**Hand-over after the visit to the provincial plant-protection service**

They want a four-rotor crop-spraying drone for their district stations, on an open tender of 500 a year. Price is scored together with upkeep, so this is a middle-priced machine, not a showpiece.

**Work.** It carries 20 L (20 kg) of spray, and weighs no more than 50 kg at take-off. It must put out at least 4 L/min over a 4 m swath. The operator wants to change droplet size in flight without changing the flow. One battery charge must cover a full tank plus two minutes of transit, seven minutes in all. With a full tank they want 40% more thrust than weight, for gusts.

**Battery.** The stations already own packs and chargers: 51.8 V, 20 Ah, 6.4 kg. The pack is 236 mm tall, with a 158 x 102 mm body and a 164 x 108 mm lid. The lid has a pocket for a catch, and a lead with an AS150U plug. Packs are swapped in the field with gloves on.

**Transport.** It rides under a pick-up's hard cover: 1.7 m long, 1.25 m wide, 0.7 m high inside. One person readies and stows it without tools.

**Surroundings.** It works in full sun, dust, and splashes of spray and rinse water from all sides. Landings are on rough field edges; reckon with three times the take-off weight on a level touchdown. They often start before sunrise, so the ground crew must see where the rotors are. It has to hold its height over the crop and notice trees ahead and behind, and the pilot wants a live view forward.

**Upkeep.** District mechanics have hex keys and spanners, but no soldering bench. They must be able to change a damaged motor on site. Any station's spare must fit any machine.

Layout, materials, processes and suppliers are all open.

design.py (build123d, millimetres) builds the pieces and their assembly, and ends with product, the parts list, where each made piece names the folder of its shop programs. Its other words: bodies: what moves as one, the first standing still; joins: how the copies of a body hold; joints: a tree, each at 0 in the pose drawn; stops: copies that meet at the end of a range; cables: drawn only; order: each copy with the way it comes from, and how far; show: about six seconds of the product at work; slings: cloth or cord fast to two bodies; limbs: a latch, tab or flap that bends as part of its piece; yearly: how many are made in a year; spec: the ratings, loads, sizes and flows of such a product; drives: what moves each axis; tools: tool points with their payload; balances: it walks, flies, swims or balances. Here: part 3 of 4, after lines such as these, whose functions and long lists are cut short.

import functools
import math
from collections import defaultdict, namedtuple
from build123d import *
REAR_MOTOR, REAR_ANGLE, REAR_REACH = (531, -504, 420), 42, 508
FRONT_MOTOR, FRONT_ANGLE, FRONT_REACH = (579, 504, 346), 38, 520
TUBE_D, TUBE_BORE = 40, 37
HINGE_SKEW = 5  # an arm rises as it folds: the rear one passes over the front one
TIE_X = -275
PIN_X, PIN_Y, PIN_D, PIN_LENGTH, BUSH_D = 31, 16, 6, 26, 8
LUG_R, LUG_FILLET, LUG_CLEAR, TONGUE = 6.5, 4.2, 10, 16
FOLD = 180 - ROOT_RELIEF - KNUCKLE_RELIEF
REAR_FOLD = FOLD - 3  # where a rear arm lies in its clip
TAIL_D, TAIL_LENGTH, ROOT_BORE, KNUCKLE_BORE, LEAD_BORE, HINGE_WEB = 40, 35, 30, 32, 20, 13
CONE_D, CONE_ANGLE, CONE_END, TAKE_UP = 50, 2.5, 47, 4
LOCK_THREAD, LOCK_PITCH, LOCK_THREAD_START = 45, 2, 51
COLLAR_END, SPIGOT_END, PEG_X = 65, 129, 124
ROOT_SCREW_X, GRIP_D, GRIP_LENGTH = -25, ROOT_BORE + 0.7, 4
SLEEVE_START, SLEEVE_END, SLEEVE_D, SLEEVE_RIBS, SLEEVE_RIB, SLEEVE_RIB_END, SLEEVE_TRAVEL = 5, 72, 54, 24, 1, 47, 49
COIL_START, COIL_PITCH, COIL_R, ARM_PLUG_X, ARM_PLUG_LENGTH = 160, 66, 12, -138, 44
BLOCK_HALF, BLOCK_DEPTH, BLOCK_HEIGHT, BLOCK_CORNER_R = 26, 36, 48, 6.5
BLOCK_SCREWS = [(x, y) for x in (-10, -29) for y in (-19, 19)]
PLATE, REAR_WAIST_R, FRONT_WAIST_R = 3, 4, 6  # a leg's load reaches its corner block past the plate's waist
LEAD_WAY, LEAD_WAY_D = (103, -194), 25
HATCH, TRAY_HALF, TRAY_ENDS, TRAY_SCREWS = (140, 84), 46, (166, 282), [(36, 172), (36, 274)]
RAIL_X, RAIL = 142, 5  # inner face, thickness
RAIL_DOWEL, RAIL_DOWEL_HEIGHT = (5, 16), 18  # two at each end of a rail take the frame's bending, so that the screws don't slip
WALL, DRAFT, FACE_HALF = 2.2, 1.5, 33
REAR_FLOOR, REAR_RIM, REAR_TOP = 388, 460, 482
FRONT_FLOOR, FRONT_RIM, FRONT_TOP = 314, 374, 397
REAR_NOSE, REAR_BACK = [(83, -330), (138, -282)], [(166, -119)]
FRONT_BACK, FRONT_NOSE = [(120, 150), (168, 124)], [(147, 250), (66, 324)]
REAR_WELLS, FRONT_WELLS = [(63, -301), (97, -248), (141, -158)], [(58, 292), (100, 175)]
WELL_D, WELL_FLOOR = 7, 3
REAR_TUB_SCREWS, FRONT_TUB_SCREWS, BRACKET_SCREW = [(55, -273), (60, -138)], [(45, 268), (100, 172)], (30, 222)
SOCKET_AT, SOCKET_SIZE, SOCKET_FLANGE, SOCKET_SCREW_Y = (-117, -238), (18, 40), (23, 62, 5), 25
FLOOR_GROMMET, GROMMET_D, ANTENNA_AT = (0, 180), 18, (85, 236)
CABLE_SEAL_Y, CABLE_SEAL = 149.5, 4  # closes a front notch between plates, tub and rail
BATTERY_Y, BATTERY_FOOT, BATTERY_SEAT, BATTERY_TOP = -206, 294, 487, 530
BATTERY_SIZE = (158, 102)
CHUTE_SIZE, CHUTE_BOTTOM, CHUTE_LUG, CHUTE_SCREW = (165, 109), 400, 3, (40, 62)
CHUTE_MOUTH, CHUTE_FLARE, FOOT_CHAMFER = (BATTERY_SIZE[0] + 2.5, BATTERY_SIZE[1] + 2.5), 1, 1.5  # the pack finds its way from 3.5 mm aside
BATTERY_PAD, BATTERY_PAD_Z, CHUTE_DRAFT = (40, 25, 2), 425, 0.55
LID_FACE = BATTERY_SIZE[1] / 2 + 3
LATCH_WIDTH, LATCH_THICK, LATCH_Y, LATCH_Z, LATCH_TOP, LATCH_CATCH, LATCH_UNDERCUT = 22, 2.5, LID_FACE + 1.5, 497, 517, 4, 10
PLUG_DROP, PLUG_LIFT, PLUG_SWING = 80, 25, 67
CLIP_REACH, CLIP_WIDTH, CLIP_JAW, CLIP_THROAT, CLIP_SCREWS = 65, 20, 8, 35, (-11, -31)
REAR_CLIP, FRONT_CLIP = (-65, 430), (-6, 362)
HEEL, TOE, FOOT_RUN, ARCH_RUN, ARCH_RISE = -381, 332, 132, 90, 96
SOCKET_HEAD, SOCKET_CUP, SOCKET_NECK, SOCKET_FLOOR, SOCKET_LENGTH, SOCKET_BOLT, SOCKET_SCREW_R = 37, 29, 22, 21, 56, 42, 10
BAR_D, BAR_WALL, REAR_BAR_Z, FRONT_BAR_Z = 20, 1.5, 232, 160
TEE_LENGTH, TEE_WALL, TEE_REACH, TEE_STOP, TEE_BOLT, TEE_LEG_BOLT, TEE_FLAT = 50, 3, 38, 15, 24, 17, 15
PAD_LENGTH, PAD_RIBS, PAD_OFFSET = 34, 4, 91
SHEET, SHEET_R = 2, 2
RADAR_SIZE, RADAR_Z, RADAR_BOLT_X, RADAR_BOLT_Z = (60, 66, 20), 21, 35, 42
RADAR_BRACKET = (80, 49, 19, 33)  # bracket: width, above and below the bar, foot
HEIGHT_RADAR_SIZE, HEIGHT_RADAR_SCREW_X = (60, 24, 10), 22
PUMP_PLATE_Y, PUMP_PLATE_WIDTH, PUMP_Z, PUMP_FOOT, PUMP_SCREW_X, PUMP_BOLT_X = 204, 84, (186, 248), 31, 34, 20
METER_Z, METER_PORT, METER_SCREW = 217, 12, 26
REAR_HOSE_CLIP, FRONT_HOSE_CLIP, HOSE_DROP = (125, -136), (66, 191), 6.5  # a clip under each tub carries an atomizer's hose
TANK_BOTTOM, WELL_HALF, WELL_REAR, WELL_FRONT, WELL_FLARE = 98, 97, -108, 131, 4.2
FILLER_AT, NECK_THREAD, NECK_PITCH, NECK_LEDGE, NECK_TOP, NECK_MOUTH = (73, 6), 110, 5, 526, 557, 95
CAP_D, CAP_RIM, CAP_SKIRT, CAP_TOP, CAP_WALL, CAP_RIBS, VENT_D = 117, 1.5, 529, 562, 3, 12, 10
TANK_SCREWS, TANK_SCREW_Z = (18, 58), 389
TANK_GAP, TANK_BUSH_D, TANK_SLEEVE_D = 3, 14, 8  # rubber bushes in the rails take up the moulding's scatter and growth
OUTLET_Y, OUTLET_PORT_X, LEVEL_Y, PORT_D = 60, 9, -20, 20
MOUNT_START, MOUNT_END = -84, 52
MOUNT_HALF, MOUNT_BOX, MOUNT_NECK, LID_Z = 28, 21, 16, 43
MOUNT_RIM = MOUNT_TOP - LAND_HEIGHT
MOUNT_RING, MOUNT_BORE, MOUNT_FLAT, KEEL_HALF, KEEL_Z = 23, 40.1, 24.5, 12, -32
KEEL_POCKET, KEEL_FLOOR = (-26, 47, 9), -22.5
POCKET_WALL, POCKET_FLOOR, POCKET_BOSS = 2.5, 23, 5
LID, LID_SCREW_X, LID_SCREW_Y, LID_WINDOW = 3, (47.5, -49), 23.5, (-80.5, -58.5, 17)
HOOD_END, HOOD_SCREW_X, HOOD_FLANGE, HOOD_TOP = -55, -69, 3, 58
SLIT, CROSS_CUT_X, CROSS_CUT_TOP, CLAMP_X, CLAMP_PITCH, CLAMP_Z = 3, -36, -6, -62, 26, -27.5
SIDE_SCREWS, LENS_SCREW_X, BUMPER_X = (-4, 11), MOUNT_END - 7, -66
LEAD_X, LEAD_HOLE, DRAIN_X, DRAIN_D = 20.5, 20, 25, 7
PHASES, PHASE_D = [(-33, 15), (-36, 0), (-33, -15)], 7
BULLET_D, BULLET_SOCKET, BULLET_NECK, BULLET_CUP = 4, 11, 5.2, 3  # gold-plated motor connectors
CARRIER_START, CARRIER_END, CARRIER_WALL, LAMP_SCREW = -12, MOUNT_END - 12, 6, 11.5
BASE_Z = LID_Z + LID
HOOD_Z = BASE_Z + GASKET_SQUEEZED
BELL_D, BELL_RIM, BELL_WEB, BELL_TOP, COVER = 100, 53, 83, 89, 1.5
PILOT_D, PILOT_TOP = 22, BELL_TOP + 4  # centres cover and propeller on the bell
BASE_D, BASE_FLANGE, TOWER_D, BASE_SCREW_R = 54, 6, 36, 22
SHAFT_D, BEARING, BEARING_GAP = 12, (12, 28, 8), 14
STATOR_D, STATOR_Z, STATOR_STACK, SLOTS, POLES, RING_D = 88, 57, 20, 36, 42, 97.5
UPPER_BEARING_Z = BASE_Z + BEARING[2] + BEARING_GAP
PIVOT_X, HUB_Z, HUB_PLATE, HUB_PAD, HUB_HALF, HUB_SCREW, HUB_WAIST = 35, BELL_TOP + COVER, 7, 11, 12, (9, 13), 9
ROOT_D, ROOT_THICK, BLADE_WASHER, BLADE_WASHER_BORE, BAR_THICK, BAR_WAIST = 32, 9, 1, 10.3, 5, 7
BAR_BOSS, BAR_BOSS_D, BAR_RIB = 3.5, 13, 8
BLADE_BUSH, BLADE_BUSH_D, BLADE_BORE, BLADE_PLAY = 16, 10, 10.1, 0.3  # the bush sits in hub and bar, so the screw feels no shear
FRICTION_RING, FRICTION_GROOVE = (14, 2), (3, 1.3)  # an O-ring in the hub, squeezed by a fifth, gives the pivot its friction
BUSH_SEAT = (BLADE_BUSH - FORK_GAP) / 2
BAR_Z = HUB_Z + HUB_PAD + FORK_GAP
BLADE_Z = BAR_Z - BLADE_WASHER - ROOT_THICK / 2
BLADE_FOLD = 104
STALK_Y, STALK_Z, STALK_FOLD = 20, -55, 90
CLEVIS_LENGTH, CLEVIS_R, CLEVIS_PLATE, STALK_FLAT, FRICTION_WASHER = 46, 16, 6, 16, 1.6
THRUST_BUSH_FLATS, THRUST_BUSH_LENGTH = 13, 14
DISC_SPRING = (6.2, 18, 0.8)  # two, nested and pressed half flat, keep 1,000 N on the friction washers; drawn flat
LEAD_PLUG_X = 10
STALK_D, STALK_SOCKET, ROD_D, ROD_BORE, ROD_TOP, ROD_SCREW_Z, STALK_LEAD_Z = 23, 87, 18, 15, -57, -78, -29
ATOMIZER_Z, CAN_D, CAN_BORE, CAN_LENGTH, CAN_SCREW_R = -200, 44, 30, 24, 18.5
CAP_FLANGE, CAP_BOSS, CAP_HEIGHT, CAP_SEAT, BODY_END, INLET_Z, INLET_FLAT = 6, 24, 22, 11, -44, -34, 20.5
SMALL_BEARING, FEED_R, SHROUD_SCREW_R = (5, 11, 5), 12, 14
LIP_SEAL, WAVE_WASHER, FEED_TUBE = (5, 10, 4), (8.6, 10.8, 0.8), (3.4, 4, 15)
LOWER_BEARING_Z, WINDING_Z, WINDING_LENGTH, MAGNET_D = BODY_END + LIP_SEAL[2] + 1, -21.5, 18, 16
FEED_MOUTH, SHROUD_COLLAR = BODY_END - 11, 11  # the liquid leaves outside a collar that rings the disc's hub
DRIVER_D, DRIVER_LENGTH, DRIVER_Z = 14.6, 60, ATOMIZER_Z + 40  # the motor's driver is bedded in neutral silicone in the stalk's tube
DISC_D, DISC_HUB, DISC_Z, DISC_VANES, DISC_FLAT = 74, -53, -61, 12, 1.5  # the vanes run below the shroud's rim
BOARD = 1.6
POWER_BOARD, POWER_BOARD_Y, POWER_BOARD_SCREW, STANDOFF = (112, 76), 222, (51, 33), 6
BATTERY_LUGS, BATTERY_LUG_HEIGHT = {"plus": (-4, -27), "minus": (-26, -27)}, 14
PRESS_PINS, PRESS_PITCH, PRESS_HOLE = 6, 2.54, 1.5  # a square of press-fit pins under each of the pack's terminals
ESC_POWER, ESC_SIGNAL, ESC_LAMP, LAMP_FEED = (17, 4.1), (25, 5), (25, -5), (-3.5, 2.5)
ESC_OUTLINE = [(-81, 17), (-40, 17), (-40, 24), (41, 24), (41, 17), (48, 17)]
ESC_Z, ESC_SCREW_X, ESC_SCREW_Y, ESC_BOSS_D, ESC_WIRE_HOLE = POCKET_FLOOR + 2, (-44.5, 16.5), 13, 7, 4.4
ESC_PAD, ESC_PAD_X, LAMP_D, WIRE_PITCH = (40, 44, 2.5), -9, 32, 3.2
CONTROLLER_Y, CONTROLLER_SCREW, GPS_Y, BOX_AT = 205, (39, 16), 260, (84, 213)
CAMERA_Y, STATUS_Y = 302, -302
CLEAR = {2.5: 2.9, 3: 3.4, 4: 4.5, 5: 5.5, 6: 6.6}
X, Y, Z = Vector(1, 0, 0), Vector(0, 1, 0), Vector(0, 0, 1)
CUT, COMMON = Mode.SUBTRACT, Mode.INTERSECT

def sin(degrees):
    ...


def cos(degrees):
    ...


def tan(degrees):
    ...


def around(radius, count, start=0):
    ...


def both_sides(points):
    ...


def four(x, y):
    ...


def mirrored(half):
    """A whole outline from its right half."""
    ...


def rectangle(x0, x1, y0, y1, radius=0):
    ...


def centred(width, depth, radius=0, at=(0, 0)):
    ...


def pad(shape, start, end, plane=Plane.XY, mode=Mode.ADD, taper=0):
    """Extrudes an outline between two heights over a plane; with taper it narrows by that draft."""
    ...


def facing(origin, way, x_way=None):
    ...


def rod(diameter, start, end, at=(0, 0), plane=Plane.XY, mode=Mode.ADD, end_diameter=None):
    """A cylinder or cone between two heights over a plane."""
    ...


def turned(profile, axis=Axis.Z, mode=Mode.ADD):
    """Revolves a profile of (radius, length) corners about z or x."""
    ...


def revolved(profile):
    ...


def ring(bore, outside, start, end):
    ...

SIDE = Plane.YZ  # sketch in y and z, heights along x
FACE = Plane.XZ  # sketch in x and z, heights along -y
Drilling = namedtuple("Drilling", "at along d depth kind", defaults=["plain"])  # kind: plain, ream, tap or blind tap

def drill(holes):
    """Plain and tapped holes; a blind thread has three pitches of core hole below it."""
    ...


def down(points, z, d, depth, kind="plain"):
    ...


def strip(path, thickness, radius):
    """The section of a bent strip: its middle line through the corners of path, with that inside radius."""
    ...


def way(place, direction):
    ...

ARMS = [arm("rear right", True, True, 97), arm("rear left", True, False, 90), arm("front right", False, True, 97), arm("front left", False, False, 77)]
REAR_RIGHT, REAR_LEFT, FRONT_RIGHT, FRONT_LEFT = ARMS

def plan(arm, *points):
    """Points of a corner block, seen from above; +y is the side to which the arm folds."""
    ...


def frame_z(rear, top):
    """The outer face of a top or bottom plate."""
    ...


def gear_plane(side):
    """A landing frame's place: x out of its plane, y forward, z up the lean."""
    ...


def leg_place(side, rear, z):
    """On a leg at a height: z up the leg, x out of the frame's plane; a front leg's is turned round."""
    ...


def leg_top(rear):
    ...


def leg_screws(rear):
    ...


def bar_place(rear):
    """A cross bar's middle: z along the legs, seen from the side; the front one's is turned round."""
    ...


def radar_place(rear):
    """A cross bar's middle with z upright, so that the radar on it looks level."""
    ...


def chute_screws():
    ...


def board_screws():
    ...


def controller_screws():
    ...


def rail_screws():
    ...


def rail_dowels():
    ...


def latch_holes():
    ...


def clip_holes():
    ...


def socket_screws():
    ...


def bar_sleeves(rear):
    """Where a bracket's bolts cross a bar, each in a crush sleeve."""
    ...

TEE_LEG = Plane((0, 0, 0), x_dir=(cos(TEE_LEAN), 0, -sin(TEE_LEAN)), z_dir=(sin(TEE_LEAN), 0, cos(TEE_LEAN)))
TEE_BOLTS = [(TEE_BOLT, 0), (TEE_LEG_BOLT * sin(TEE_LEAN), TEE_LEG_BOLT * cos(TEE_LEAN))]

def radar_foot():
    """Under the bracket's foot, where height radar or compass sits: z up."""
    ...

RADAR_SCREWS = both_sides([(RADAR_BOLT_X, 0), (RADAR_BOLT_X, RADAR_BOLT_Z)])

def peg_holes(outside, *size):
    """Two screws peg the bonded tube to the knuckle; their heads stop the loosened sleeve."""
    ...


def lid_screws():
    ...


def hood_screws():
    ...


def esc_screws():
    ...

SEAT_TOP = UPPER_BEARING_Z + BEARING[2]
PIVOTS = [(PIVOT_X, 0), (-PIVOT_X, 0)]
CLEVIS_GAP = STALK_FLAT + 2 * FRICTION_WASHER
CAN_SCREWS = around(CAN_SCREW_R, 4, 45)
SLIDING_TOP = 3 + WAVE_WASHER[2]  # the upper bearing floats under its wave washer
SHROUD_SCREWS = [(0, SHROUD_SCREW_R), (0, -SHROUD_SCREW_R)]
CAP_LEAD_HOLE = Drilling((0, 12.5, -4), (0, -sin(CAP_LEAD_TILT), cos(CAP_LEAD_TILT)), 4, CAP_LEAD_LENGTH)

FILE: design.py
# ======================================================================================== Circuit boards
def make_power_board():
    with BuildPart() as board:
        pad(centred(*POWER_BOARD, 3), 0, BOARD)
        drill(down(four(*POWER_BOARD_SCREW), BOARD, 3.2, BOARD))
        with Locations(*BATTERY_LUGS.values()), GridLocations(PRESS_PITCH, PRESS_PITCH, PRESS_PINS, PRESS_PINS):
            Hole(PRESS_HOLE / 2)
    return board.part


def esc_outline():
    return [*[(x, -y, 2) for x, y in ESC_OUTLINE], *[(x, y, 2) for x, y in reversed(ESC_OUTLINE)]]


def make_speed_controller():
    with BuildPart() as board:
        pad(esc_outline(), 0, BOARD)
        drill(down([*PHASES, *[(ESC_POWER[0], s * ESC_POWER[1]) for s in (1, -1)]], BOARD, ESC_WIRE_HOLE, BOARD) + down(esc_screws(), BOARD, 3.2, BOARD))
    return board.part


def make_lamp_board():
    with BuildPart() as board:
        rod(LAMP_D, 0, BOARD)
        drill(down([(0, LAMP_SCREW), (0, -LAMP_SCREW)], BOARD, 2.7, BOARD))
    return board.part


# ======================================================================================== Bought parts
BUTTON_HEADS = {2.5: (4.7, 1.4, 1.5), 3: (5.7, 1.65, 2), 4: (7.6, 2.2, 2.5), 5: (9.5, 2.75, 3), 6: (10.5, 3.3, 4)}  # across, high, key
CAP_HEADS = {3: (5.5, 3, 2.5), 4: (7, 4, 3), 5: (8.5, 5, 4), 6: (10, 6, 5)}
LOCK_NUTS = {3: (5.5, 2.4, 4), 4: (7, 3.2, 5), 6: (10, 5.2, 7)}  # across flats, hexagon, overall


def hexagon(across_flats):
    return around(across_flats / 2 / cos(30), 6)


def make_screw(d, length, button):
    across, high, key = (BUTTON_HEADS if button else CAP_HEADS)[d]
    crown = [(across / 2, 0.15 * high), (0.4 * across, 0.6 * high), (0.65 * key, high)] if button else [(across / 2, 0.9 * high), (0.45 * across, high)]
    with BuildPart() as screw:
        turned([(0, -length), (0.38 * d, -length), (d / 2, -length + 0.12 * d), (d / 2, 0), (across / 2, 0), *crown, (0, high)])
        pad(hexagon(key), 0.45 * high, high, mode=CUT)
    return screw.part


def make_nut(d):
    flats, body, overall = LOCK_NUTS[d]
    with BuildPart() as nut:
        pad(hexagon(flats), 0, body)
        rod(0.94 * flats, body, overall, end_diameter=0.8 * flats)
        rod(d, 0, overall, mode=CUT)
    return nut.part


def make_dowel(d, length):
    return revolved([(0, 0), (d / 2 - 0.5, 0), (d / 2, 0.5), (d / 2, length - 0.5), (d / 2 - 0.5, length), (0, length)])


def make_bearing_ring(size, inner):
    bore, outside, width = size
    seam = bore + 0.32 * (outside - bore)
    return revolved(ring(bore, seam, 0, width) if inner else ring(seam + 0.1, outside, 0, width))


def make_o_ring(bore, cord):
    with BuildPart() as o_ring:
        Torus((bore + cord) / 2, cord / 2)
    return o_ring.part


def make_standoff():
    with BuildPart() as standoff:
        pad(hexagon(5.5), 0, STANDOFF)
        rod(3, 0, -4)
        rod(3, 1, STANDOFF, mode=CUT)
    return standoff.part


def make_thrust_bush():
    with BuildPart() as bush:
        pad(hexagon(THRUST_BUSH_FLATS), 0, THRUST_BUSH_LENGTH)
        rod(6.2, 0, THRUST_BUSH_LENGTH, mode=CUT)
    return bush.part


def make_lip_seal():
    """Its lip faces the liquid, and is drawn into the spindle."""
    shaft, outside, width = LIP_SEAL
    r, rim = shaft / 2, outside / 2 + 0.05
    return revolved([(r - 0.15, 1), (r + 0.3, 0.3), (r + 0.9, 0.3), (r + 1, width - 1), (rim - 1, width - 1), (rim - 1, 0), (rim, 0), (rim, width), (r + 0.2, width)])


def make_grommet(d, bore, length, flange=0):
    lip = [(d / 2, 0), (d / 2 + flange, 0), (d / 2 + flange, 1), (bore / 2, 1)] if flange else [(d / 2, 0), (bore / 2, 0)]
    return revolved([(bore / 2, -length), (d / 2 + 0.04, -length), *[(r + 0.04 * (r == d / 2), z) for r, z in lip]])


def arm_tube(reach):
    """Its outer holes are drilled through the levelled motor mount, for the screw that pegs it; turned over, it serves the other side."""
    sides = [Vector(0, s * cos(HINGE_SKEW), -sin(HINGE_SKEW)) for s in (1, -1)]
    with BuildPart() as tube:
        turned(ring(TUBE_BORE, TUBE_D, COLLAR_END, reach + CARRIER_START - 2), Axis.X)
        drill([*peg_holes(TUBE_D, 3.1, 3), *[Drilling(X * (reach + BUMPER_X) + side * TUBE_D / 2, -side, 4.1, 3) for side in sides]])
    return tube.part


def make_rear_arm_tube():
    return arm_tube(REAR_REACH)


def make_front_arm_tube():
    return arm_tube(FRONT_REACH)


def make_arm_plug():
    """Parts a power unit from the frame's leads; their coil lets it be drawn to the tube's end."""
    with BuildPart() as plug:
        pad(centred(24, 16, 5), -ARM_PLUG_LENGTH / 2, ARM_PLUG_LENGTH / 2, SIDE)
    return plug.part


def make_stalk_tube():
    with BuildPart() as tube:
        turned(ring(ROD_BORE, ROD_D, ATOMIZER_Z + CAP_SEAT, ROD_TOP))
        drill([Drilling((-ROD_D / 2, 0, z), (1, 0, 0), 2.6, 3) for z in (ROD_SCREW_Z, ATOMIZER_Z + CAP_HEIGHT - 5)])
    return tube.part


def make_stator():
    """Hub, slotted stack and end windings."""
    with BuildPart() as stator:
        turned(ring(TOWER_D, 58, STATOR_Z, STATOR_Z + STATOR_STACK))
        with BuildPart(mode=Mode.PRIVATE) as tooth:
            pad(rectangle(28.5, STATOR_D / 2 - 2, -2.2, 2.2), STATOR_Z - 3, STATOR_Z + STATOR_STACK + 3)
            pad(rectangle(STATOR_D / 2 - 2, STATOR_D / 2 - 0.1, -3, 3), STATOR_Z, STATOR_Z + STATOR_STACK)
        with PolarLocations(0, SLOTS):
            add(tooth.part)
        for x, y in around(23.5, 6):
            rod(7, STATOR_Z, STATOR_Z + STATOR_STACK, (x, y), mode=CUT)
    return stator.part


def make_magnet_ring():
    with BuildPart() as rotor:
        turned(ring(RING_D - 3.6, RING_D - 0.04, STATOR_Z - 1, STATOR_Z + STATOR_STACK + 1))
        with BuildSketch(Plane.XY.offset(STATOR_Z)):
            with PolarLocations(STATOR_D / 2 + 2.1, POLES):
                Rectangle(3, 5.4)
        extrude(amount=STATOR_STACK)
    return rotor.part


def make_thermal_pad():
    """The board's screws squeeze it by a fifth."""
    length, width, thickness = ESC_PAD
    with BuildPart() as sheet:
        pad(centred(length, width, 3, (ESC_PAD_X, 0)), 0, thickness)
    return sheet.part


def make_phase_socket():
    """Its tail is soldered into the board."""
    tail = ESC_WIRE_HOLE / 2 - 0.03
    return revolved([(0, -BOARD), (tail, -BOARD), (tail, 0), (3, 0), (3, BULLET_SOCKET), (BULLET_D / 2 + 0.5, BULLET_SOCKET), (BULLET_D / 2, BULLET_SOCKET - 0.5), (BULLET_D / 2, 1), (0, 1)])


def make_phase_pin():
    """Floats in its grommet, and finds its socket as the lid goes on; the stator's lead is soldered into its cup."""
    tip, r = ESC_Z + BOARD + 2 - LID_Z, BULLET_NECK / 2
    return revolved([(0, tip), (BULLET_D / 2 - 0.8, tip), (BULLET_D / 2, tip + 1.2), (BULLET_D / 2, -1), (r + 0.5, -1), (r + 0.5, 0), (r, 0), (r, LID + BULLET_CUP), (r - 0.5, LID + BULLET_CUP),
                     (r - 0.5, LID), (0, LID)])

def make_bumper():
    return revolved([(0, -4), (2, -4), (2, 0), (16, 0), (16, 14, 3), (12, 21, 3), (0, 21)])


def make_hose_tie():
    with BuildPart() as tie:
        rod(TUBE_D + 3, -2.5, 2.5, plane=SIDE)
        rod(12, -2.5, 2.5, (TUBE_D / 2 + 5.5, 0), SIDE)
        rod(TUBE_D, -2.5, 2.5, plane=SIDE, mode=CUT)
        rod(8.6, -2.5, 2.5, (TUBE_D / 2 + 5.5, 0), SIDE, CUT)
    return tie.part


def make_hose_clip():
    """A pad that sticks to the tub, and jaws for an 8 mm hose along y."""
    with BuildPart() as clip:
        pad(centred(18, 18, 2), -1.5, 0)
        rod(11, -4, 4, (0, -HOSE_DROP), FACE)
        rod(8, -4, 4, (0, -HOSE_DROP), FACE, CUT)
        pad(centred(6.5, 8), -HOSE_DROP, -2 * HOSE_DROP, mode=CUT)
    return clip.part


def make_elbow():
    """M6 stud along -x, push-fit for 8 mm hose upward."""
    with BuildPart() as elbow:
        rod(6, -5.5, 0, plane=SIDE)
        rod(11, 0, 9, plane=SIDE)
        rod(13, -6.5, 17, (9, 0))
        rod(3.5, -5.5, 9, plane=SIDE, mode=CUT)
        rod(8.2, -2, 17, (9, 0), mode=CUT)
    return elbow.part


def make_battery_lid():
    """Stepped rim, four corner feet, and a sunk middle with the strap's lugs."""
    width, depth = BATTERY_SIZE[0] + 6, BATTERY_SIZE[1] + 6
    with BuildPart() as lid:
        pad(centred(width, depth, 7), BATTERY_SEAT, BATTERY_SEAT + 20)
        pad(centred(width - 3, depth - 3, 6), BATTERY_SEAT + 20, BATTERY_TOP - 4)
        for at in four(width / 2 - 15, depth / 2 - 14):
            pad(centred(28, 26, 6, at), BATTERY_SEAT + 20, BATTERY_TOP)
        pad(centred(width - 58, depth - 16, 4), BATTERY_TOP - 9, BATTERY_TOP, mode=CUT)
        pad(centred(width - 14, 34, 3), BATTERY_TOP - 9, BATTERY_TOP, mode=CUT)
        pad(centred(24, depth, 2), BATTERY_TOP - 8, BATTERY_TOP, mode=CUT)
        for s in (1, -1):
            pad(centred(5, 34, 0, (s * 68.5, 0)), BATTERY_TOP - 9, BATTERY_TOP - 2)
            pad(centred(5, 24.2, 0, (s * 68.5, 0)), BATTERY_TOP - 9, BATTERY_TOP - 5.9, mode=CUT)
        pad(centred(34, 12, 5, (0, BATTERY_SEAT + 28)), width / 2 - 2.5, width / 2, SIDE, CUT)
        floor, deep = LATCH_Z - 0.9, LID_FACE - LATCH_CATCH - 1  # the latch's pocket
        pad([(deep, floor - tan(LATCH_UNDERCUT)), (LID_FACE, floor + LATCH_CATCH * tan(LATCH_UNDERCUT)), (LID_FACE, floor + 11), (deep, floor + 11)], -15, 15, SIDE, CUT)
    return lid.part


def make_battery_cells():
    with BuildPart() as cells:
        pad(centred(BATTERY_SIZE[0] - 2, BATTERY_SIZE[1] - 2, 5), BATTERY_FOOT + 22, BATTERY_SEAT)
    return cells.part


def make_battery_foot():
    width, depth = BATTERY_SIZE
    with BuildPart() as foot:
        pad(centred(width - 1.5, depth - 1.5, 6), BATTERY_FOOT + 4, BATTERY_FOOT + 22)
        for at in four(width / 2 - 14, depth / 2 - 13):
            pad(centred(28, 26, 6, at), BATTERY_FOOT, BATTERY_FOOT + 17)
        chamfer(foot.edges().group_by(Axis.Z)[0], FOOT_CHAMFER)
    return foot.part


def make_battery_strap():
    seat = BATTERY_TOP - 9
    with BuildPart() as strap:
        pad(strip(mirrored([(73, seat + 1.5), (57, seat + 1.5), (43, seat + 25), (17, seat + 37)]), 3, 14), -12, 12, FACE)
        for s in (1, -1):
            pad(centred(3.4, 24, 1, (s * 72.8, 0)), seat, seat + 6)
    return strap.part


def make_battery_plug():
    """AS150U: two power pins and four signal pins in one keyed body."""
    with BuildPart() as plug:
        pad(centred(36, 17, 7), 0, 15)
        pad(centred(31, 13, 6), -17, 0)
        for s in (1, -1):
            rod(7, -17, -3, (s * 9, 0), mode=CUT)
    return plug.part


def make_battery_socket():
    """AS150U panel half."""
    (width, length), (*flange, thickness) = SOCKET_SIZE, SOCKET_FLANGE
    with BuildPart() as socket:
        pad(centred(width - 0.1, length - 0.1, 8), -18, 0)
        pad(centred(*flange, 10), 0, thickness)
        pad(centred(13.4, 31.4, 6), -13, thickness, mode=CUT)
        drill(down([(0, SOCKET_SCREW_Y), (0, -SOCKET_SCREW_Y)], thickness, CLEAR[3], thickness))
        for s in (1, -1):
            rod(7, -13, 1, (0, s * 9))
    return socket.part


def make_battery_pad():
    """Its upper edge is skived to a ramp."""
    width, height, thickness = BATTERY_PAD
    with BuildPart() as foam:
        pad([(-height / 2, 0), (height / 2, 0), (height / 2, 0.3), (height / 2 - 6, thickness), (-height / 2, thickness)], -width / 2, width / 2, SIDE)
    return foam.part


def make_obstacle_radar():
    width, height, depth = RADAR_SIZE
    with BuildPart() as radar:
        pad(centred(RADAR_BRACKET[0], RADAR_BOLT_Z + 12, 5, (0, RADAR_Z)), 0, 4, FACE)
        pad(centred(width, height, 7, (0, RADAR_Z)), 0, depth, FACE)
        chamfer(radar.edges().group_by(Axis.Y)[0], 1.5)
        drill([Drilling((x, 0, z), (0, -1, 0), CLEAR[4], 4) for x, z in RADAR_SCREWS])
    return radar.part


def make_radar_face():
    with BuildPart() as radome:
        pad(centred(RADAR_SIZE[0] - 6, RADAR_SIZE[1] - 6, 5, (0, RADAR_Z)), RADAR_SIZE[2], RADAR_SIZE[2] + 1, FACE)
    return radome.part


def make_sensor(width, depth, height):
    with BuildPart() as sensor:
        pad(centred(width, depth, 4), -height, 0)
        drill(down(both_sides([(HEIGHT_RADAR_SCREW_X, 0)]), 0, 3, 7))
    return sensor.part


PUMP_ROTOR = [(0, -30), (4, -30), (4, -22), (9, -22), (9, -12), (4, -12), (4, 16), (21, 16), (21, 50), (4, 50), (4, 59.9), (0, 59.9)]


def make_pump():
    """Valve head toward -x with push-fit ports for 12 and 8 mm hose, motor toward +x, foot toward +y."""
    with BuildPart() as pump:
        turned([(0, -58), (27, -58, 3), (27, -30), (24, -28), (24, 8), (25, 8), (25, 60, 3), (0, 60)], Axis.X)
        pad(centred(2 * PUMP_SCREW_X + 14, 22, 3), -PUMP_FOOT, -18, FACE)
        for d, y in ((17, -13), (13, 13)):
            rod(d, -58, -72, (y, 0), SIDE)
        turned([(r + 0.04 * bool(r) * (1 if r < 5 else 20), x + dx) for (r, x), dx in zip(PUMP_ROTOR, (-0.1, -0.1, -1, -1, 1, 1, -1, -1, 1, 1, 1, 1))], Axis.X, CUT)
        drill([Drilling((s * PUMP_SCREW_X, PUMP_FOOT, 0), (0, -1, 0), 4, 7) for s in (1, -1)])
    return pump.part


def make_pump_rotor():
    with BuildPart() as rotor:
        turned(PUMP_ROTOR, Axis.X)
    return rotor.part


def make_flow_meter():
    with BuildPart() as meter:
        pad(centred(40, 44, 4), -24, 0, FACE)
        pad(centred(2 * METER_SCREW + 10, 12, 4), -3, 0, FACE)
        for s in (1, -1):
            rod(13, -32, 32, (14, s * METER_PORT), SIDE)
        drill([Drilling((s * METER_SCREW, 0, 0), (0, 1, 0), CLEAR[3], 3) for s in (1, -1)])
    return meter.part


def make_tank_outlet():
    """Flange, filter bowl, and two push-fit ports for 12 mm hose toward the pumps."""
    with BuildPart() as outlet:
        turned([(7, 2.5), (7, -8), (15, -8), (15, -22), (0, -22), (0, -25), (19, -25, 2), (19, -4), (22, -4), (22, 0), (PORT_D / 2 - 0.05, 0), (PORT_D / 2 - 0.05, 2.5)])
        for x in (-OUTLET_PORT_X, OUTLET_PORT_X):
            rod(17, -12, -34, (x, -15), FACE)
            rod(8, -8, -34, (x, -15), FACE, CUT)
    return outlet.part


def make_level_switch():
    return revolved([(0, -12), (9, -12), (9, -4), (16, -4), (16, 0), (PORT_D / 2 - 0.05, 0), (PORT_D / 2 - 0.05, 4), (4, 4), (4, 12), (9, 12), (9, 30), (4, 30), (4, 40), (0, 40)])


def well_side(z):
    return WELL_HALF + (z - TANK_BOTTOM) * tan(WELL_FLARE)


def make_tank_boss():
    """Its face stands clear of the rail, its base is cut to the well's flaring side and hot-plate welded there."""
    with BuildPart() as boss:
        rod(18, -30, 0, plane=SIDE)
        split(bisect_by=Plane((well_side(TANK_SCREW_Z) - RAIL_X + TANK_GAP, 0, 0), z_dir=(cos(WELL_FLARE), 0, -sin(WELL_FLARE))))
        rod(5, -12, 0, plane=SIDE, mode=CUT)
    return boss.part


def make_tank_bush():
    """Its flange lies between rail and boss."""
    r, bore = TANK_BUSH_D / 2, TANK_SLEEVE_D / 2 - 0.05
    return revolved([(bore, -RAIL), (r + 0.1, -RAIL), (r + 0.1, 0), (r + 3, 0), (r + 3, TANK_GAP - 0.5, 1.5), (bore, TANK_GAP - 0.5)])


def make_strainer():
    r = NECK_MOUTH / 2
    return revolved([(0, -70), (r - 12, -70), (r - 0.4, 0), (r + 3, 0), (r + 3, 1.2), (r - 1.4, 1.2), (r - 12.8, -69), (0, -69)])


def make_vent():
    return revolved([(3.8, -10), (VENT_D / 2 - 0.4, -10), (VENT_D / 2 + 0.35, -6.6), (VENT_D / 2 + 0.35, -6.1), (VENT_D / 2 - 0.05, -6.1), (VENT_D / 2 - 0.05, 0), (14, 0), (14, 3, 1.5), (9, 5), (1.5, 5), (1.5, 2), (3.8, 2)])


def make_flight_controller():
    x, y = CONTROLLER_SCREW
    with BuildPart() as controller:
        pad(centred(2 * x + 10, 2 * y + 10, 4), 0, 3)
        pad(centred(2 * x - 10, 2 * y + 10, 4), 3, 24)
        for k in range(-3, 4):
            pad(centred(3, 2 * y + 10, 0, (k * 7, 0)), 20, 24, mode=CUT)
        drill(down(four(x, y), 3, CLEAR[3], 3))
    return controller.part


def make_satellite_receiver():
    return revolved([(0, 0), (21, 0), (21, 13, 4), (0, 13)])


def make_antenna():
    """A whip on a threaded foot with a sealing face; its lead leaves through the stud."""
    return revolved([(0, -11), (3, -11), (3, 0), (6, 0), (6, 22), (4.5, 30), (3.5, 105, 3), (0, 105)])


def make_module(width, depth, height):
    with BuildPart() as module:
        pad(centred(width, depth, 2), 0, height)
        chamfer(module.edges().group_by(Axis.Z)[-1], 1)
    return module.part


def make_camera():
    with BuildPart() as camera:
        pad(centred(19, 16, 1, (0, -6)), 0, 9)
        pad(centred(19, 18, 2), -10, -1, FACE)
        rod(12, -16, -10, plane=FACE)
    return camera.part


def make_lead_plug():
    return revolved([(0, -30), (3, -30), (4.5, -6), (6.5, -5), (6.5, 7), (4.5, 8), (3, 30), (0, 30)])


# ======================================================================================== Assembly, in its order
# Screws in tapped metal are set with medium threadlocker; through bolts have lock nuts.
PLACES, BODIES = defaultdict(list), defaultdict(list)
JOINS, JOINTS, STOPS, DRIVES, SLINGS, LIMBS = [], [], [], [], [], []
HOME = Location()


class Steps(list):
    """The steps of one group. Each copy comes along a direction of its own frame."""

    def copy(self, name, place, body):
        PLACES[name].append(place)
        BODIES[body].append(f"{name}-{len(PLACES[name])}")
        return BODIES[body][-1]

    def put(self, name, place, comes=Z, travel=40, body="frame", **how):
        return self.unit([(name, body)], place, comes, travel, **how)[0]

    def unit(self, parts, place, comes=Z, travel=40, **how):
        copies = [self.copy(name, place, body) for name, body in parts]
        self.append({"put": copies, "from": way(place, comes), "travel": travel, **how})
        return copies

    def several(self, name, places, travel=40, body="frame"):
        """Copies that don't touch; those that come the same way share a step."""
        ways, copies = defaultdict(list), [self.copy(name, place, body) for place in places]
        for place, copy in zip(places, copies):
            ways[tuple(round(v, 6) + 0 for v in way(place, Z))].append(copy)
        self.extend({"put": group, "from": comes, "travel": travel} for comes, group in ways.items())
        return copies

    def group(self, name, steps, comes, travel):
        self.extend([{"group": name, "steps": steps}, {"put": [f"@{name}"], "from": comes, "travel": travel}])

    def bolt(self, screw, nut, places, grip, body="frame"):
        """Screws through a grip, with their lock nuts."""
        screws = self.several(screw, places, grip + 30, body)
        self.several(nut, [place * Pos(0, 0, -grip) * Rot(180, 0, 0) for place in places], 14, body)
        return screws


def over(place, points, z):
    """Screws that go down at these points."""
    return [place * Pos(x, y, z) for x, y in points]


def under(place, points, z):
    return [place * Pos(x, y, z) * Rot(180, 0, 0) for x, y in points]


def into(place, holes, proud=0.0):
    """Screws for these holes, their heads that far before each mouth."""
    return [place * facing(Vector(hole.at) - Vector(hole.along) * proud, -Vector(hole.along)) for hole in holes]


def join(kind, one, *others):
    JOINS.extend([one, other, kind] for other in others)


def joint(name, kind, on, place, axis, **more):
    JOINTS.append({"name": name, "type": kind, "on": on, "moves": name, "at": place.position, "axis": way(place, axis), **more})


def rail_place(side):
    return Pos(RAIL_X if side > 0 else -RAIL_X - RAIL, 0, 0)


def block_screws(steps, owners, top):
    for owner in owners:
        steps.several("Screw M4x10", (over if top else under)(HOME, plan(owner, *BLOCK_SCREWS), frame_z(owner.rear, top)), 15)


def build_frame(steps):
    def rail_screws_in(side):
        dowels = steps.several("Rail dowel", [facing((side * (RAIL_X + RAIL_DOWEL[1]), y, z), (-side, 0, 0)) for y, z in rail_dowels()], 20)
        for block, pair in (("Rear corner", dowels[:2]), ("Front corner", dowels[2:])):
            join("press", f"{block}-{1 if side > 0 else 2}", *pair)
        steps.several("Screw M5x16", [facing((side * RAIL_X, y, z), (-side, 0, 0)) for y, z in rail_screws()], 20)

    def corner(owner, comes):
        steps.put("Rear corner" if owner.rear else "Front corner", owner.corner, way(owner.corner.inverse(), comes), 60)

    steps.put("Side rail", rail_place(1))
    for owner in (REAR_RIGHT, FRONT_RIGHT):
        corner(owner, X)
    rail_screws_in(1)
    steps.put("Rear bottom plate", Pos(0, 0, frame_z(True, False)), -Z)
    steps.put("Front bottom plate", Pos(0, 0, frame_z(False, False)), -Z)
    block_screws(steps, (REAR_RIGHT, FRONT_RIGHT), False)
    for owner in (REAR_LEFT, FRONT_LEFT):
        corner(owner, Z)
    block_screws(steps, (REAR_LEFT, FRONT_LEFT), False)
    steps.put("Side rail", rail_place(-1), Z, 130)
    rail_screws_in(-1)
    for rear in (True, False):
        steps.several("Leg spacer", over(HOME, both_sides([leg_top(rear)]), frame_z(rear, False) + PLATE), 60)
        steps.put("Rear top plate" if rear else "Front top plate", Pos(0, 0, frame_z(rear, True) - PLATE))
    block_screws(steps, ARMS, True)
    join("press", "Rear top plate-1", *steps.several("Plate grommet", over(HOME, both_sides([LEAD_WAY]), frame_z(True, True)), 15))
    chute = Steps()
    guide = chute.put("Battery chute", Pos(0, BATTERY_Y, 0))
    wall = CHUTE_MOUTH[1] / 2 - (BATTERY_SEAT - BATTERY_PAD_Z) * tan(CHUTE_DRAFT)
    for s in (1, -1):
        join("glue", guide, chute.put("Battery pad", facing((0, BATTERY_Y + s * wall, BATTERY_PAD_Z), (0, -s * cos(CHUTE_DRAFT), sin(CHUTE_DRAFT)), X * s), travel=20))
    steps.group("chute", chute, Z, 60)
    steps.several("Screw M3x6", over(HOME, chute_screws(), frame_z(True, True) + CHUTE_LUG), 15)
    latch = steps.put("Battery latch", Pos(0, BATTERY_Y, 0))
    steps.several("Screw M3x8", into(Pos(0, BATTERY_Y, 0), latch_holes()), 15)
    return latch


def build_hinge(steps, owner):
    fold, lock, place = f"{owner.name} arm", f"{owner.name} lock", owner.hinge
    stub = Steps()
    root = stub.put("Right hand hinge root" if owner.side < 0 else "Left hand hinge root", place)
    join("press", root, stub.put("Lead grip", place * facing((PIN_X - HINGE_WEB - GRIP_LENGTH, 0, 0), X, Y), -Z, 60))
    steps.group(f"{owner.name} root", stub, way(place, X), 45)
    half = BLOCK_HEIGHT / 2 + PLATE
    steps.several("Screw M5x12", [*over(owner.corner, [(ROOT_SCREW_X, 0)], half), *under(owner.corner, [(ROOT_SCREW_X, 0)], -half)], 15)
    half_hinge = Steps()
    knuckle = half_hinge.put("Hinge knuckle", place, body=fold)
    join("press", knuckle, half_hinge.put("Hinge bush", place * Pos(PIN_X, PIN_Y, -TONGUE / 2 + 0.1), travel=30, body=fold))
    join("press", knuckle, half_hinge.put("Drag ring", place * facing(((CONE_END + LOCK_THREAD_START) / 2, 0, 0), X), body=fold, in_place="opened"))
    steps.group(f"{owner.name} knuckle", half_hinge, way(place, X), 30)
    join("press", root, steps.put("Hinge pin", place * Pos(PIN_X, PIN_Y, -PIN_LENGTH / 2)))
    sleeve = steps.put("Lock sleeve", place, X, 130, lock)
    tube = steps.put("Rear arm tube" if owner.rear else "Front arm tube", place * Rot(180 * (owner.side > 0), 0, 0), X, 70, fold)
    join("glue", knuckle, tube)
    steps.several("Black screw M3x4", into(place, peg_holes(TUBE_D, 3, 3)), 10, fold)
    steps.put("Arm plug", owner.mount * Pos(ARM_PLUG_X, 0, 0), X, 160, fold)
    if owner.rear:
        join("clamp", tube, steps.put("Hose tie", owner.mount * Pos(TIE_X, 0, 0) * Rot(0, 0, 90 - 90 * owner.side), X * owner.side, 270, fold))
    joint(fold, "hinge", "frame", place * Pos(PIN_X, PIN_Y, 0), Z, range=[0, REAR_FOLD if owner.rear else FOLD], holds_by=[sleeve, root], after=stowed(owner))
    joint(lock, "screw", fold, place, X, pitch=LOCK_PITCH, range=[0, UNLOCKED], comes_out=True)
    STOPS.extend({"joint": fold, "at": angle, "between": [knuckle, root]} for angle in ([0] if owner.rear else [0, FOLD]))
    if owner.rear:
        STOPS.append({"joint": fold, "at": REAR_FOLD, "between": [tube, f"Arm clip-{2 * ARMS.index(owner) + 1}"]})
    return tube


UNLOCKED = SLEEVE_TRAVEL / LOCK_PITCH * 360


def stowed(owner):
    """What is set before an arm folds. A rear propeller lies along its arm; a front one folds outward, after the rear arm."""
    moves = {f"{owner.name} lock": UNLOCKED}
    if owner.rear:
        return {**moves, f"{owner.name} rotor": (180 - owner.spin) * owner.turn, f"{owner.name} stalk": STALK_FOLD}
    before = REAR_RIGHT if owner is FRONT_RIGHT else REAR_LEFT
    if owner is FRONT_LEFT:  # its motor comes to lie where the pack's plug hangs
        moves |= {"plug.slide": PLUG_DROP, "plug.turn": PLUG_SWING}
    return {**stowed(before), f"{before.name} arm": REAR_FOLD, **moves, f"{owner.name} rotor": (90 - owner.spin) * owner.turn,
            f"{owner.name} blade 1": -80, f"{owner.name} blade 2": 80}


def build_power_unit(owner):
    steps, place, fixed, spins = Steps(), owner.mount, f"{owner.name} arm", f"{owner.name} rotor"
    rotor = place * Rot(0, 0, owner.spin)
    mount = steps.put("Motor mount", place, body=fixed)
    lamp = Steps()
    lamp.put("Lamp carrier", place, body=fixed)
    face = place * Pos(CARRIER_END, 0, 0) * Rot(0, 90, 0)
    lamp.put("Lamp board", face, body=fixed)
    lamp.several("Screw M2.5x8", over(face, [(0, LAMP_SCREW), (0, -LAMP_SCREW)], BOARD), 10, fixed)
    steps.group(f"{owner.name} lamp", lamp, way(place, X), 65)
    steps.several("Screw M4x8", [place * facing((x, s * MOUNT_FLAT, 0), (0, s, 0)) for x in SIDE_SCREWS for s in (1, -1)], 12, fixed)
    if owner.rear:
        join("press", mount, *steps.several("Drain grommet", under(place, [(DRAIN_X, 0)], KEEL_FLOOR), 20, fixed))
    steps.put("Lamp lens", place * Pos(MOUNT_END, 0, 0) * Rot(0, 90, 0) * Rot(0, 0, 180), travel=20, body=fixed)
    steps.several("Screw M3x6", [place * facing((LENS_SCREW_X, s * MOUNT_FLAT, 0), (0, s, 0)) for s in (1, -1)], 10, fixed)
    join("glue", mount, steps.put("Thermal pad", place * Pos(0, 0, POCKET_FLOOR), body=fixed))
    controller = Steps()
    board = controller.put("Speed controller", place * Pos(0, 0, ESC_Z), body=fixed)
    join("solder", board, *controller.several("Phase socket", over(place, PHASES, ESC_Z + BOARD), 15, fixed))
    steps.group(f"{owner.name} controller", controller, Z, 40)
    steps.several("Screw M3x6", over(place, esc_screws(), ESC_Z + BOARD), 25, fixed)
    steps.put("Lid gasket", place * Pos(0, 0, MOUNT_RIM), body=fixed)

    motor = Steps()  # built, wired and tried on its lid; it plugs into the controller, and is changed as a unit
    tower = motor.put("Motor base", place, body=fixed)
    rings = [("Motor bearing outer", fixed), ("Motor bearing inner", spins)]
    upper = motor.unit(rings, place * Pos(0, 0, UPPER_BEARING_Z), -Z)
    motor.put("Outer spacer", place * Pos(0, 0, BASE_Z + BEARING[2]), -Z, body=fixed)
    motor.put("Inner spacer", place * Pos(0, 0, BASE_Z + BEARING[2]), -Z, body=spins)
    lower = motor.unit(rings, place * Pos(0, 0, BASE_Z), -Z)
    shaft = motor.put("Motor shaft", rotor, -Z, 55, spins)
    join("press", tower, upper[0], lower[0])
    join("press", shaft, upper[1], lower[1])
    lid = motor.put("Mount lid", place * Pos(0, 0, LID_Z), -Z, body=fixed)
    for at in PHASES:
        grommet = motor.put("Lead grommet", place * Pos(*at, BASE_Z), travel=15, body=fixed)
        join("press", grommet, lid, motor.put("Phase pin", place * Pos(*at, LID_Z), -Z, 15, fixed))
    motor.several("Screw M4x8", under(place, around(BASE_SCREW_R, 4, 45), LID_Z), 12, fixed)
    stator = motor.put("Motor stator", place, body=fixed)
    join("glue", tower, stator)
    motor.put("Bell spacer", place * Pos(0, 0, SEAT_TOP), body=spins)
    cup = Steps()
    bell = cup.put("Motor bell", rotor, body=spins)
    magnets = cup.put("Magnet ring", rotor, -Z, body=spins)
    join("glue", bell, magnets)
    join("press", shaft, bell)
    motor.group(f"{owner.name} bell", cup, Z, 45)
    motor.put("Bell washer", rotor * Pos(0, 0, PILOT_TOP), body=spins)
    motor.put("Screw M6x12", rotor * Pos(0, 0, PILOT_TOP + 1.6), body=spins)
    steps.group(f"{owner.name} motor", motor, Z, 30)
    steps.several("Cap screw M3x10", over(place, lid_screws(), BASE_Z), 60, fixed)
    steps.put("Hood gasket", place * Pos(0, 0, BASE_Z), body=fixed)
    steps.put("Capacitor hood", place, body=fixed)
    steps.several("Screw M3x14", over(place, hood_screws(), HOOD_Z + HOOD_FLANGE), 25, fixed)
    steps.put("Bell cover", rotor * Pos(0, 0, BELL_TOP), body=spins)
    steps.put("Blade hub", rotor * Pos(0, 0, HUB_Z), body=spins)
    steps.several("Cap screw M4x14", over(rotor, four(*HUB_SCREW), HUB_Z + HUB_PLATE), 25, spins)
    joint(spins, "hinge", fixed, place * Pos(0, 0, STATOR_Z), Z * owner.turn)
    DRIVES.append({"joint": spins, "by": [stator, magnets], "rated": 4.5, "peak": 8, "speed": 4600 * 6})
    return steps, mount


def build_propeller(steps, owner):
    spins, rotor = f"{owner.name} rotor", owner.mount * Rot(0, 0, owner.spin)
    steps.several("Blade bush", over(rotor, PIVOTS, HUB_Z + HUB_PAD - BUSH_SEAT), 20, spins)
    steps.several("Friction ring", over(rotor, PIVOTS, HUB_Z + HUB_PAD + (BLADE_PLAY - FRICTION_GROOVE[1]) / 2), 20, spins)
    steps.several("Blade washer", over(rotor, PIVOTS, BLADE_Z - ROOT_THICK / 2 - BLADE_WASHER), 20, spins)
    pivots = [rotor * Rot(0, 0, angle) * Pos(PIVOT_X, 0, BLADE_Z) for angle in (0, 180)]
    blades = [steps.put("Anticlockwise blade" if owner.turn > 0 else "Clockwise blade", place, body=f"{owner.name} blade {k}") for k, place in enumerate(pivots, 1)]
    washers = steps.several("Blade washer", over(rotor, PIVOTS, BAR_Z - BLADE_WASHER), 20, spins)
    steps.put("Blade bar", rotor * Pos(0, 0, BAR_Z), body=spins)
    steps.several("Cap screw M6x30", over(rotor, PIVOTS, BAR_Z + BAR_THICK + BAR_BOSS), 35, spins)
    for k, (place, vane, washer) in enumerate(zip(pivots, blades, washers), 1):
        joint(f"{owner.name} blade {k}", "hinge", spins, place, Z, range=[-BLADE_FOLD, BLADE_FOLD], holds_by=[washer, vane])
        STOPS.extend({"joint": f"{owner.name} blade {k}", "at": s * BLADE_FOLD, "between": [vane, f"Blade hub-{ARMS.index(owner) + 1}"]} for s in (1, -1))


def stalk_place(owner):
    return owner.mount * Pos(CLAMP_X, owner.side * STALK_Y, STALK_Z)


def plug_place(owner):
    """The atomizer's plug hangs in its lead, under the mount."""
    return owner.mount * facing((LEAD_PLUG_X, owner.side * 14, -58), X)


def build_stalk(owner):
    steps, hangs, spins = Steps(), f"{owner.name} stalk", f"{owner.name} atomizer"
    pivot = stalk_place(owner)
    place = pivot * Pos(0, 0, ATOMIZER_Z)
    rings = [("Atomizer bearing outer", hangs), ("Atomizer bearing inner", spins)]
    body = steps.put("Atomizer body", place, body=hangs)
    lower = steps.unit(rings, place * Pos(0, 0, LOWER_BEARING_Z))
    spindle = steps.put("Atomizer spindle", place, travel=50, body=spins)
    seal = steps.put("Atomizer seal", place * Pos(0, 0, BODY_END), -Z, 30, hangs)
    spout = steps.put("Feed tube", place * Pos(FEED_R, 0, FEED_MOUTH), -Z, 10, hangs)
    magnet = steps.put("Atomizer magnet", place * Pos(0, 0, WINDING_Z), body=spins)
    upper = steps.unit(rings, place * Pos(0, 0, -2))
    steps.put("Wave washer", place * Pos(0, 0, SLIDING_TOP - WAVE_WASHER[2]), body=hangs)
    shell = Steps()
    can = shell.put("Atomizer can", place, body=hangs)
    stator = shell.put("Atomizer stator", place * Pos(0, 0, WINDING_Z), body=hangs)
    steps.group(f"{owner.name} can", shell, Z, 35)
    head = Steps()
    cap = head.put("Atomizer cap", place, body=hangs)
    lead = Vector(CAP_LEAD_HOLE.along)
    join("press", cap, head.put("Lead sleeve", place * facing(Vector(CAP_LEAD_HOLE.at) + lead * 2, -lead), travel=25, body=hangs))
    steps.group(f"{owner.name} head", head, Z, 15)
    steps.several("Cap screw M3x35", over(place, CAN_SCREWS, CAP_FLANGE), 45, hangs)
    steps.put("Atomizer shroud", place, -Z, body=hangs)
    steps.several("Screw M3x8", under(place, SHROUD_SCREWS, BODY_END - 2), 12, hangs)
    steps.put("Atomizer disc", place, -Z, body=spins)
    steps.put("Lock nut M4", place * Pos(0, 0, DISC_Z) * Rot(180, 0, 0), travel=12, body=spins)
    steps.put("Hose elbow", place * Pos(INLET_FLAT, 0, INLET_Z), X, 15, hangs)
    tube = steps.put("Stalk tube", pivot, body=hangs)
    driver = steps.put("Atomizer driver", pivot * Pos(0, 0, DRIVER_Z), travel=110, body=hangs)
    socket = steps.put("Stalk socket", pivot, body=hangs)
    join("press", socket, steps.put("Stalk grommet", pivot * facing((STALK_D / 2, 0, STALK_LEAD_Z), X), travel=15, body=hangs))
    steps.several("Screw M2.5x5", [pivot * facing((-STALK_D / 2 - 0.1, 0, ROD_SCREW_Z), -X), place * facing((-CAP_BOSS / 2 - 0.1, 0, CAP_HEIGHT - 5), -X)], 10, hangs)
    for kind, one, others in (("press", body, [seal]), ("press", spindle, [lower[1], upper[1]]), ("glue", spindle, [magnet]), ("glue", body, [lower[0], spout]),
                              ("glue", can, [stator]), ("glue", tube, [cap, driver, socket])):
        join(kind, one, *others)
    joint(spins, "hinge", hangs, place, Z)
    DRIVES.append({"joint": spins, "by": [stator, magnet], "rated": 0.1, "peak": 0.2, "speed": 15000 * 6})  # 2.5 L/min at full speed takes 0.09 N m
    return steps, socket


def build_arm(steps, owner, tube):
    fixed, side, place = f"{owner.name} arm", owner.side, owner.mount
    unit, mount = build_power_unit(owner)
    steps.group(f"{owner.name} power unit", unit, way(place, X), 80)
    join("clamp", mount, tube)
    steps.put("Screw M4x6", place * facing((BUMPER_X, -side * MOUNT_FLAT, 0), (0, -side, 0)), travel=10, body=fixed)
    plate = CLEVIS_PLATE * owner.rear
    if owner.rear:
        pivot = stalk_place(owner) * Rot(0, 0, 90 - 90 * side)
        bracket = steps.put("Stalk bracket", pivot, Y, 40, fixed)
    else:
        steps.put("Arm bumper", place * facing((BUMPER_X, side * MOUNT_FLAT, 0), (0, side, 0)), travel=10, body=fixed)
    heads = [place * facing((CLAMP_X + s * CLAMP_PITCH / 2, side * (KEEL_HALF + plate), CLAMP_Z), (0, side, 0), X) for s in (1, -1)]
    steps.bolt("Cap screw M4x40" if owner.rear else "Cap screw M4x30", "Lock nut M4", heads, 2 * KEEL_HALF + plate, fixed)
    if owner.rear:
        stalk, socket = build_stalk(owner)
        steps.group(f"{owner.name} spray head", stalk, -Z, 40)
        washers = [steps.put("Friction washer", pivot * facing((s * STALK_FLAT / 2, 0, 0), (s, 0, 0), Y), X, 40, fixed) for s in (1, -1)]
        steps.put("Thrust bush", pivot * facing((CLEVIS_GAP / 2, 0, 0), X, Y), travel=20, body=fixed)
        cheek, spring = pivot * facing((-CLEVIS_LENGTH / 2, 0, 0), -X), DISC_SPRING[2]
        for k in range(2):
            steps.put("Disc spring", cheek * Pos(0, 0, k * spring), way(cheek.inverse(), way(pivot, Y)), body=fixed)
        steps.bolt("Cap screw M6x60", "Lock nut M6", [cheek * Pos(0, 0, 2 * spring)], 2 * spring + (CLEVIS_LENGTH + CLEVIS_GAP) / 2 + THRUST_BUSH_LENGTH, fixed)
        steps.put("Lead plug", plug_place(owner), Z, 40, fixed)
        joint(f"{owner.name} stalk", "hinge", fixed, pivot, X, range=[0, STALK_FOLD], holds_by=[washers[0], socket])
        STOPS.extend({"joint": f"{owner.name} stalk", "at": angle, "between": [socket, bracket]} for angle in (0, STALK_FOLD))


def build_landing_frame(side):
    steps, plane = Steps(), gear_plane(side)
    tube = steps.put("Landing frame", plane)
    for y in (HEEL + PAD_OFFSET, TOE - PAD_OFFSET):
        join("glue", tube, steps.put("Foot pad", plane * facing((0, y - PAD_LENGTH / 2, 0), Y), along=tube))
    for rear, bar_z in ((True, REAR_BAR_Z), (False, FRONT_BAR_Z)):
        leg = leg_place(side, rear, bar_z)
        tee = Location(Plane(leg.position, x_dir=(-side, 0, 0), z_dir=way(bar_place(rear), Z)))
        steps.put("Tee", tee, TEE_LEG.z_dir, 200)
        steps.bolt("Black cap screw M4x40", "Lock nut M4", [tee_bolt(tee, rear, 1)], 2 * TEE_FLAT)
        top = leg_place(side, rear, frame_z(rear, False))
        steps.put("Right leg socket" if (side > 0) == rear else "Left leg socket", top, travel=45)
        steps.bolt("Black cap screw M4x35", "Lock nut M4", [top * facing((0, -SOCKET_CUP / 2, -SOCKET_BOLT), -Y)], SOCKET_CUP)
    return steps


def tee_bolt(tee, rear, k):
    """A tee's bolt, with its head outward."""
    x, z = TEE_BOLTS[k]
    out = 1 if (way(tee, Y).Y < 0) == rear else -1
    return tee * facing((x, out * TEE_FLAT, z), (0, out, 0))


def build_gear():
    steps = Steps()
    steps.group("right skid", build_landing_frame(1), X, 30)
    for rear in (True, False):
        steps.put("Rear cross bar" if rear else "Front cross bar", bar_place(rear), -X if rear else X, 30)
    steps.group("left skid", build_landing_frame(-1), -X, 30)
    for tee, rear in zip(PLACES["Tee"], (True, False) * 2):
        steps.bolt("Cap screw M4x40", "Lock nut M4", [tee_bolt(tee, rear, 0)], 2 * TEE_FLAT)
    for rear in (True, False):
        steps.several("Crush sleeve", into(bar_place(rear), bar_sleeves(rear)), 25)
    return steps

def build_radars(steps):
    # The front bar carries the forward radar, and under it the compass, far from the pack's leads
    for rear, sensor in ((True, "Height radar"), (False, "Compass")):
        bar, radars = radar_place(rear), Steps()
        radars.put("Radar bracket", bar)
        radars.put(sensor, bar * radar_foot(), -Z)
        radars.several("Screw M3x8", over(bar * radar_foot(), both_sides([(HEIGHT_RADAR_SCREW_X, 0)]), SHEET), 12)
        face = bar * Pos(0, -BAR_D / 2 - SHEET, 0)
        radars.unit([("Obstacle radar", "frame"), ("Radar face", "frame")], face, -Y)
        heads = [face * facing((x, -4, z), -Y) for x, z in RADAR_SCREWS]
        radars.bolt("Screw M4x12", "Lock nut M4", heads[2:], 4 + SHEET)
        steps.group("rear radar" if rear else "front radar", radars, way(bar, -Y), 30)
        for head in heads[:2]:  # each nut is held behind the bar while its screw goes in
            nut = head * Pos(0, 0, -4 - SHEET - BAR_D) * Rot(180, 0, 0)
            steps.put("Lock nut M4", nut, way(nut.inverse(), way(bar, Z)), 70)
        steps.several("Cap screw M4x35", heads[:2], 50)


def build_pumps():
    steps, face = Steps(), PUMP_PLATE_Y + SHEET / 2
    steps.put("Pump bracket", HOME)
    steps.put("Flow meter", Pos(0, face, METER_Z), Y, 20)
    steps.bolt("Screw M3x10", "Lock nut M3", [facing((s * METER_SCREW, face + 3, METER_Z), Y) for s in (1, -1)], 3 + SHEET)
    for k, z in enumerate(PUMP_Z, 1):
        place, name = Pos(0, PUMP_PLATE_Y - SHEET / 2 - PUMP_FOOT, z) * Rot(0, 180 * (k - 1), 0), f"pump {k}"
        DRIVES.append({"joint": name, "by": steps.unit([("Pump", "frame"), ("Pump rotor", name)], place, -Y), "rated": 0.15, "peak": 0.25, "speed": 3000 * 6})
        joint(name, "hinge", "frame", place, X)
        steps.several("Screw M4x8", [facing((s * PUMP_SCREW_X, face, z), Y) for s in (1, -1)], 12)
    return steps


def build_covers(steps):
    """Tubs from below, then the landing gear, pumps, radars and arm clips."""
    bay = Steps()
    tubs = {True: steps.put("Rear tub", HOME, -Z, 90), False: bay.put("Front tub", HOME)}
    join("press", tubs[False], *bay.several("Floor grommet", under(HOME, [FLOOR_GROMMET], FRONT_FLOOR), 15))
    bay.several("Antenna", under(HOME, both_sides([ANTENNA_AT]), FRONT_FLOOR), 20)
    bay.several("Lock nut M6", over(HOME, both_sides([ANTENNA_AT]), FRONT_FLOOR + WALL), 15)
    steps.group("front tub", bay, -Z, 90)
    for floor, screws in ((REAR_FLOOR, REAR_TUB_SCREWS), (FRONT_FLOOR, FRONT_TUB_SCREWS)):
        steps.several("Screw M3x8", under(HOME, both_sides(screws), floor), 12)
    for rear, floor, at in ((True, REAR_FLOOR, REAR_HOSE_CLIP), (False, FRONT_FLOOR, FRONT_HOSE_CLIP)):
        join("glue", tubs[rear], *[steps.put("Hose clip", place, -Z, 15) for place in over(HOME, both_sides([at]), floor)])
    for name, side in (("Right cable seal", 1), ("Left cable seal", -1)):
        place = Location(Plane((0, CABLE_SEAL_Y + CABLE_SEAL * (side > 0), 0), x_dir=(side, 0, 0), z_dir=(0, -side, 0)))
        steps.put(name, place, Z * side, 25)
    steps.group("landing gear", build_gear(), -Z, 40)
    for rear in (True, False):
        steps.several("Cap screw M4x60", over(HOME, leg_screws(rear), frame_z(rear, True)), 70)
    steps.group("pumps", build_pumps(), -Y, 110)
    steps.several("Screw M3x10", under(HOME, both_sides([BRACKET_SCREW]), FRONT_FLOOR - SHEET), 15)
    steps.bolt("Cap screw M4x30", "Lock nut M4", over(HOME, both_sides([(PUMP_BOLT_X, bar_place(False).position.Y)]), FRONT_BAR_Z + BAR_D / 2), BAR_D + SHEET)
    build_radars(steps)
    for side in (1, -1):
        for (y, z), up in ((REAR_CLIP, 1), (FRONT_CLIP, -1)):
            place = Location(Plane((side * (RAIL_X + RAIL + CLIP_REACH), y, z), x_dir=(side, 0, 0), z_dir=(0, 0, up)))
            steps.put("Arm clip", place, X, 20)
            steps.several("Screw M4x10", into(place, clip_holes()), 14)
    return tubs


def build_avionics(steps, tubs):
    front, rear, floor = frame_z(False, True), frame_z(True, True), frame_z(False, False) + PLATE
    steps.several("Board standoff", over(HOME, board_screws(), floor), 55)
    steps.put("Power board", Pos(0, POWER_BOARD_Y, floor + STANDOFF), travel=60)
    steps.several("Screw M3x5", over(HOME, board_screws(), floor + STANDOFF + BOARD), 50)
    tray = Steps()
    bridge = tray.put("Avionics tray", Pos(0, 0, front))
    tray.put("Flight controller", Pos(0, CONTROLLER_Y, front + PLATE))
    tray.several("Screw M3x6", over(HOME, controller_screws(), front + PLATE + 3), 30)
    join("glue", bridge, tray.put("Satellite receiver", Pos(0, GPS_Y, front + PLATE)))
    steps.group("avionics", tray, Z, 30)
    steps.several("Screw M3x6", over(HOME, both_sides(TRAY_SCREWS), front + PLATE), 30)
    join("glue", "Front top plate-1", steps.put("Camera", Pos(0, CAMERA_Y, front)))
    for is_rear, y, z in ((True, REAR_NOSE[0][1], REAR_RIM), (False, FRONT_NOSE[-1][1], FRONT_RIM)):
        out = math.copysign(1, y)
        join("glue", tubs[is_rear], steps.put("Window", Location(Plane((0, y + out, z), x_dir=(-out, 0, 0), z_dir=(0, out, 0))), travel=20))
    taped = [("Radio receiver", (-BOX_AT[0], BOX_AT[1])), ("Spray controller", BOX_AT)]
    join("glue", "Front top plate-1", *[steps.put(name, Pos(x, y, front)) for name, (x, y) in taped])
    join("glue", "Rear top plate-1", steps.put("Status lamp", Pos(0, STATUS_Y, rear)))
    lid = Steps()
    lid.put("Rear deck", HOME)
    socket = lid.put("Battery socket", Pos(*SOCKET_AT, REAR_TOP))
    behind = [(SOCKET_AT[0], SOCKET_AT[1] + s * 10) for s in (1, -1)]  # the two power contacts
    join("glue", socket, *lid.several("Socket thermistor", under(HOME, behind, REAR_TOP - 18), 10))
    lid.bolt("Screw M3x12", "Lock nut M3", over(HOME, socket_screws(), REAR_TOP + SOCKET_FLANGE[2]), SOCKET_FLANGE[2] + WALL)
    steps.group("rear deck", lid, Z, 50)
    lid = Steps()
    join("glue", lid.put("Front deck", HOME), lid.put("Deck seal", HOME, -Z, 20))
    steps.group("front deck", lid, Z, 60)
    for wells, z in ((REAR_WELLS, rear), (FRONT_WELLS, front)):
        steps.several("Screw M3x6", over(HOME, both_sides(wells), z + WELL_FLOOR), 45)
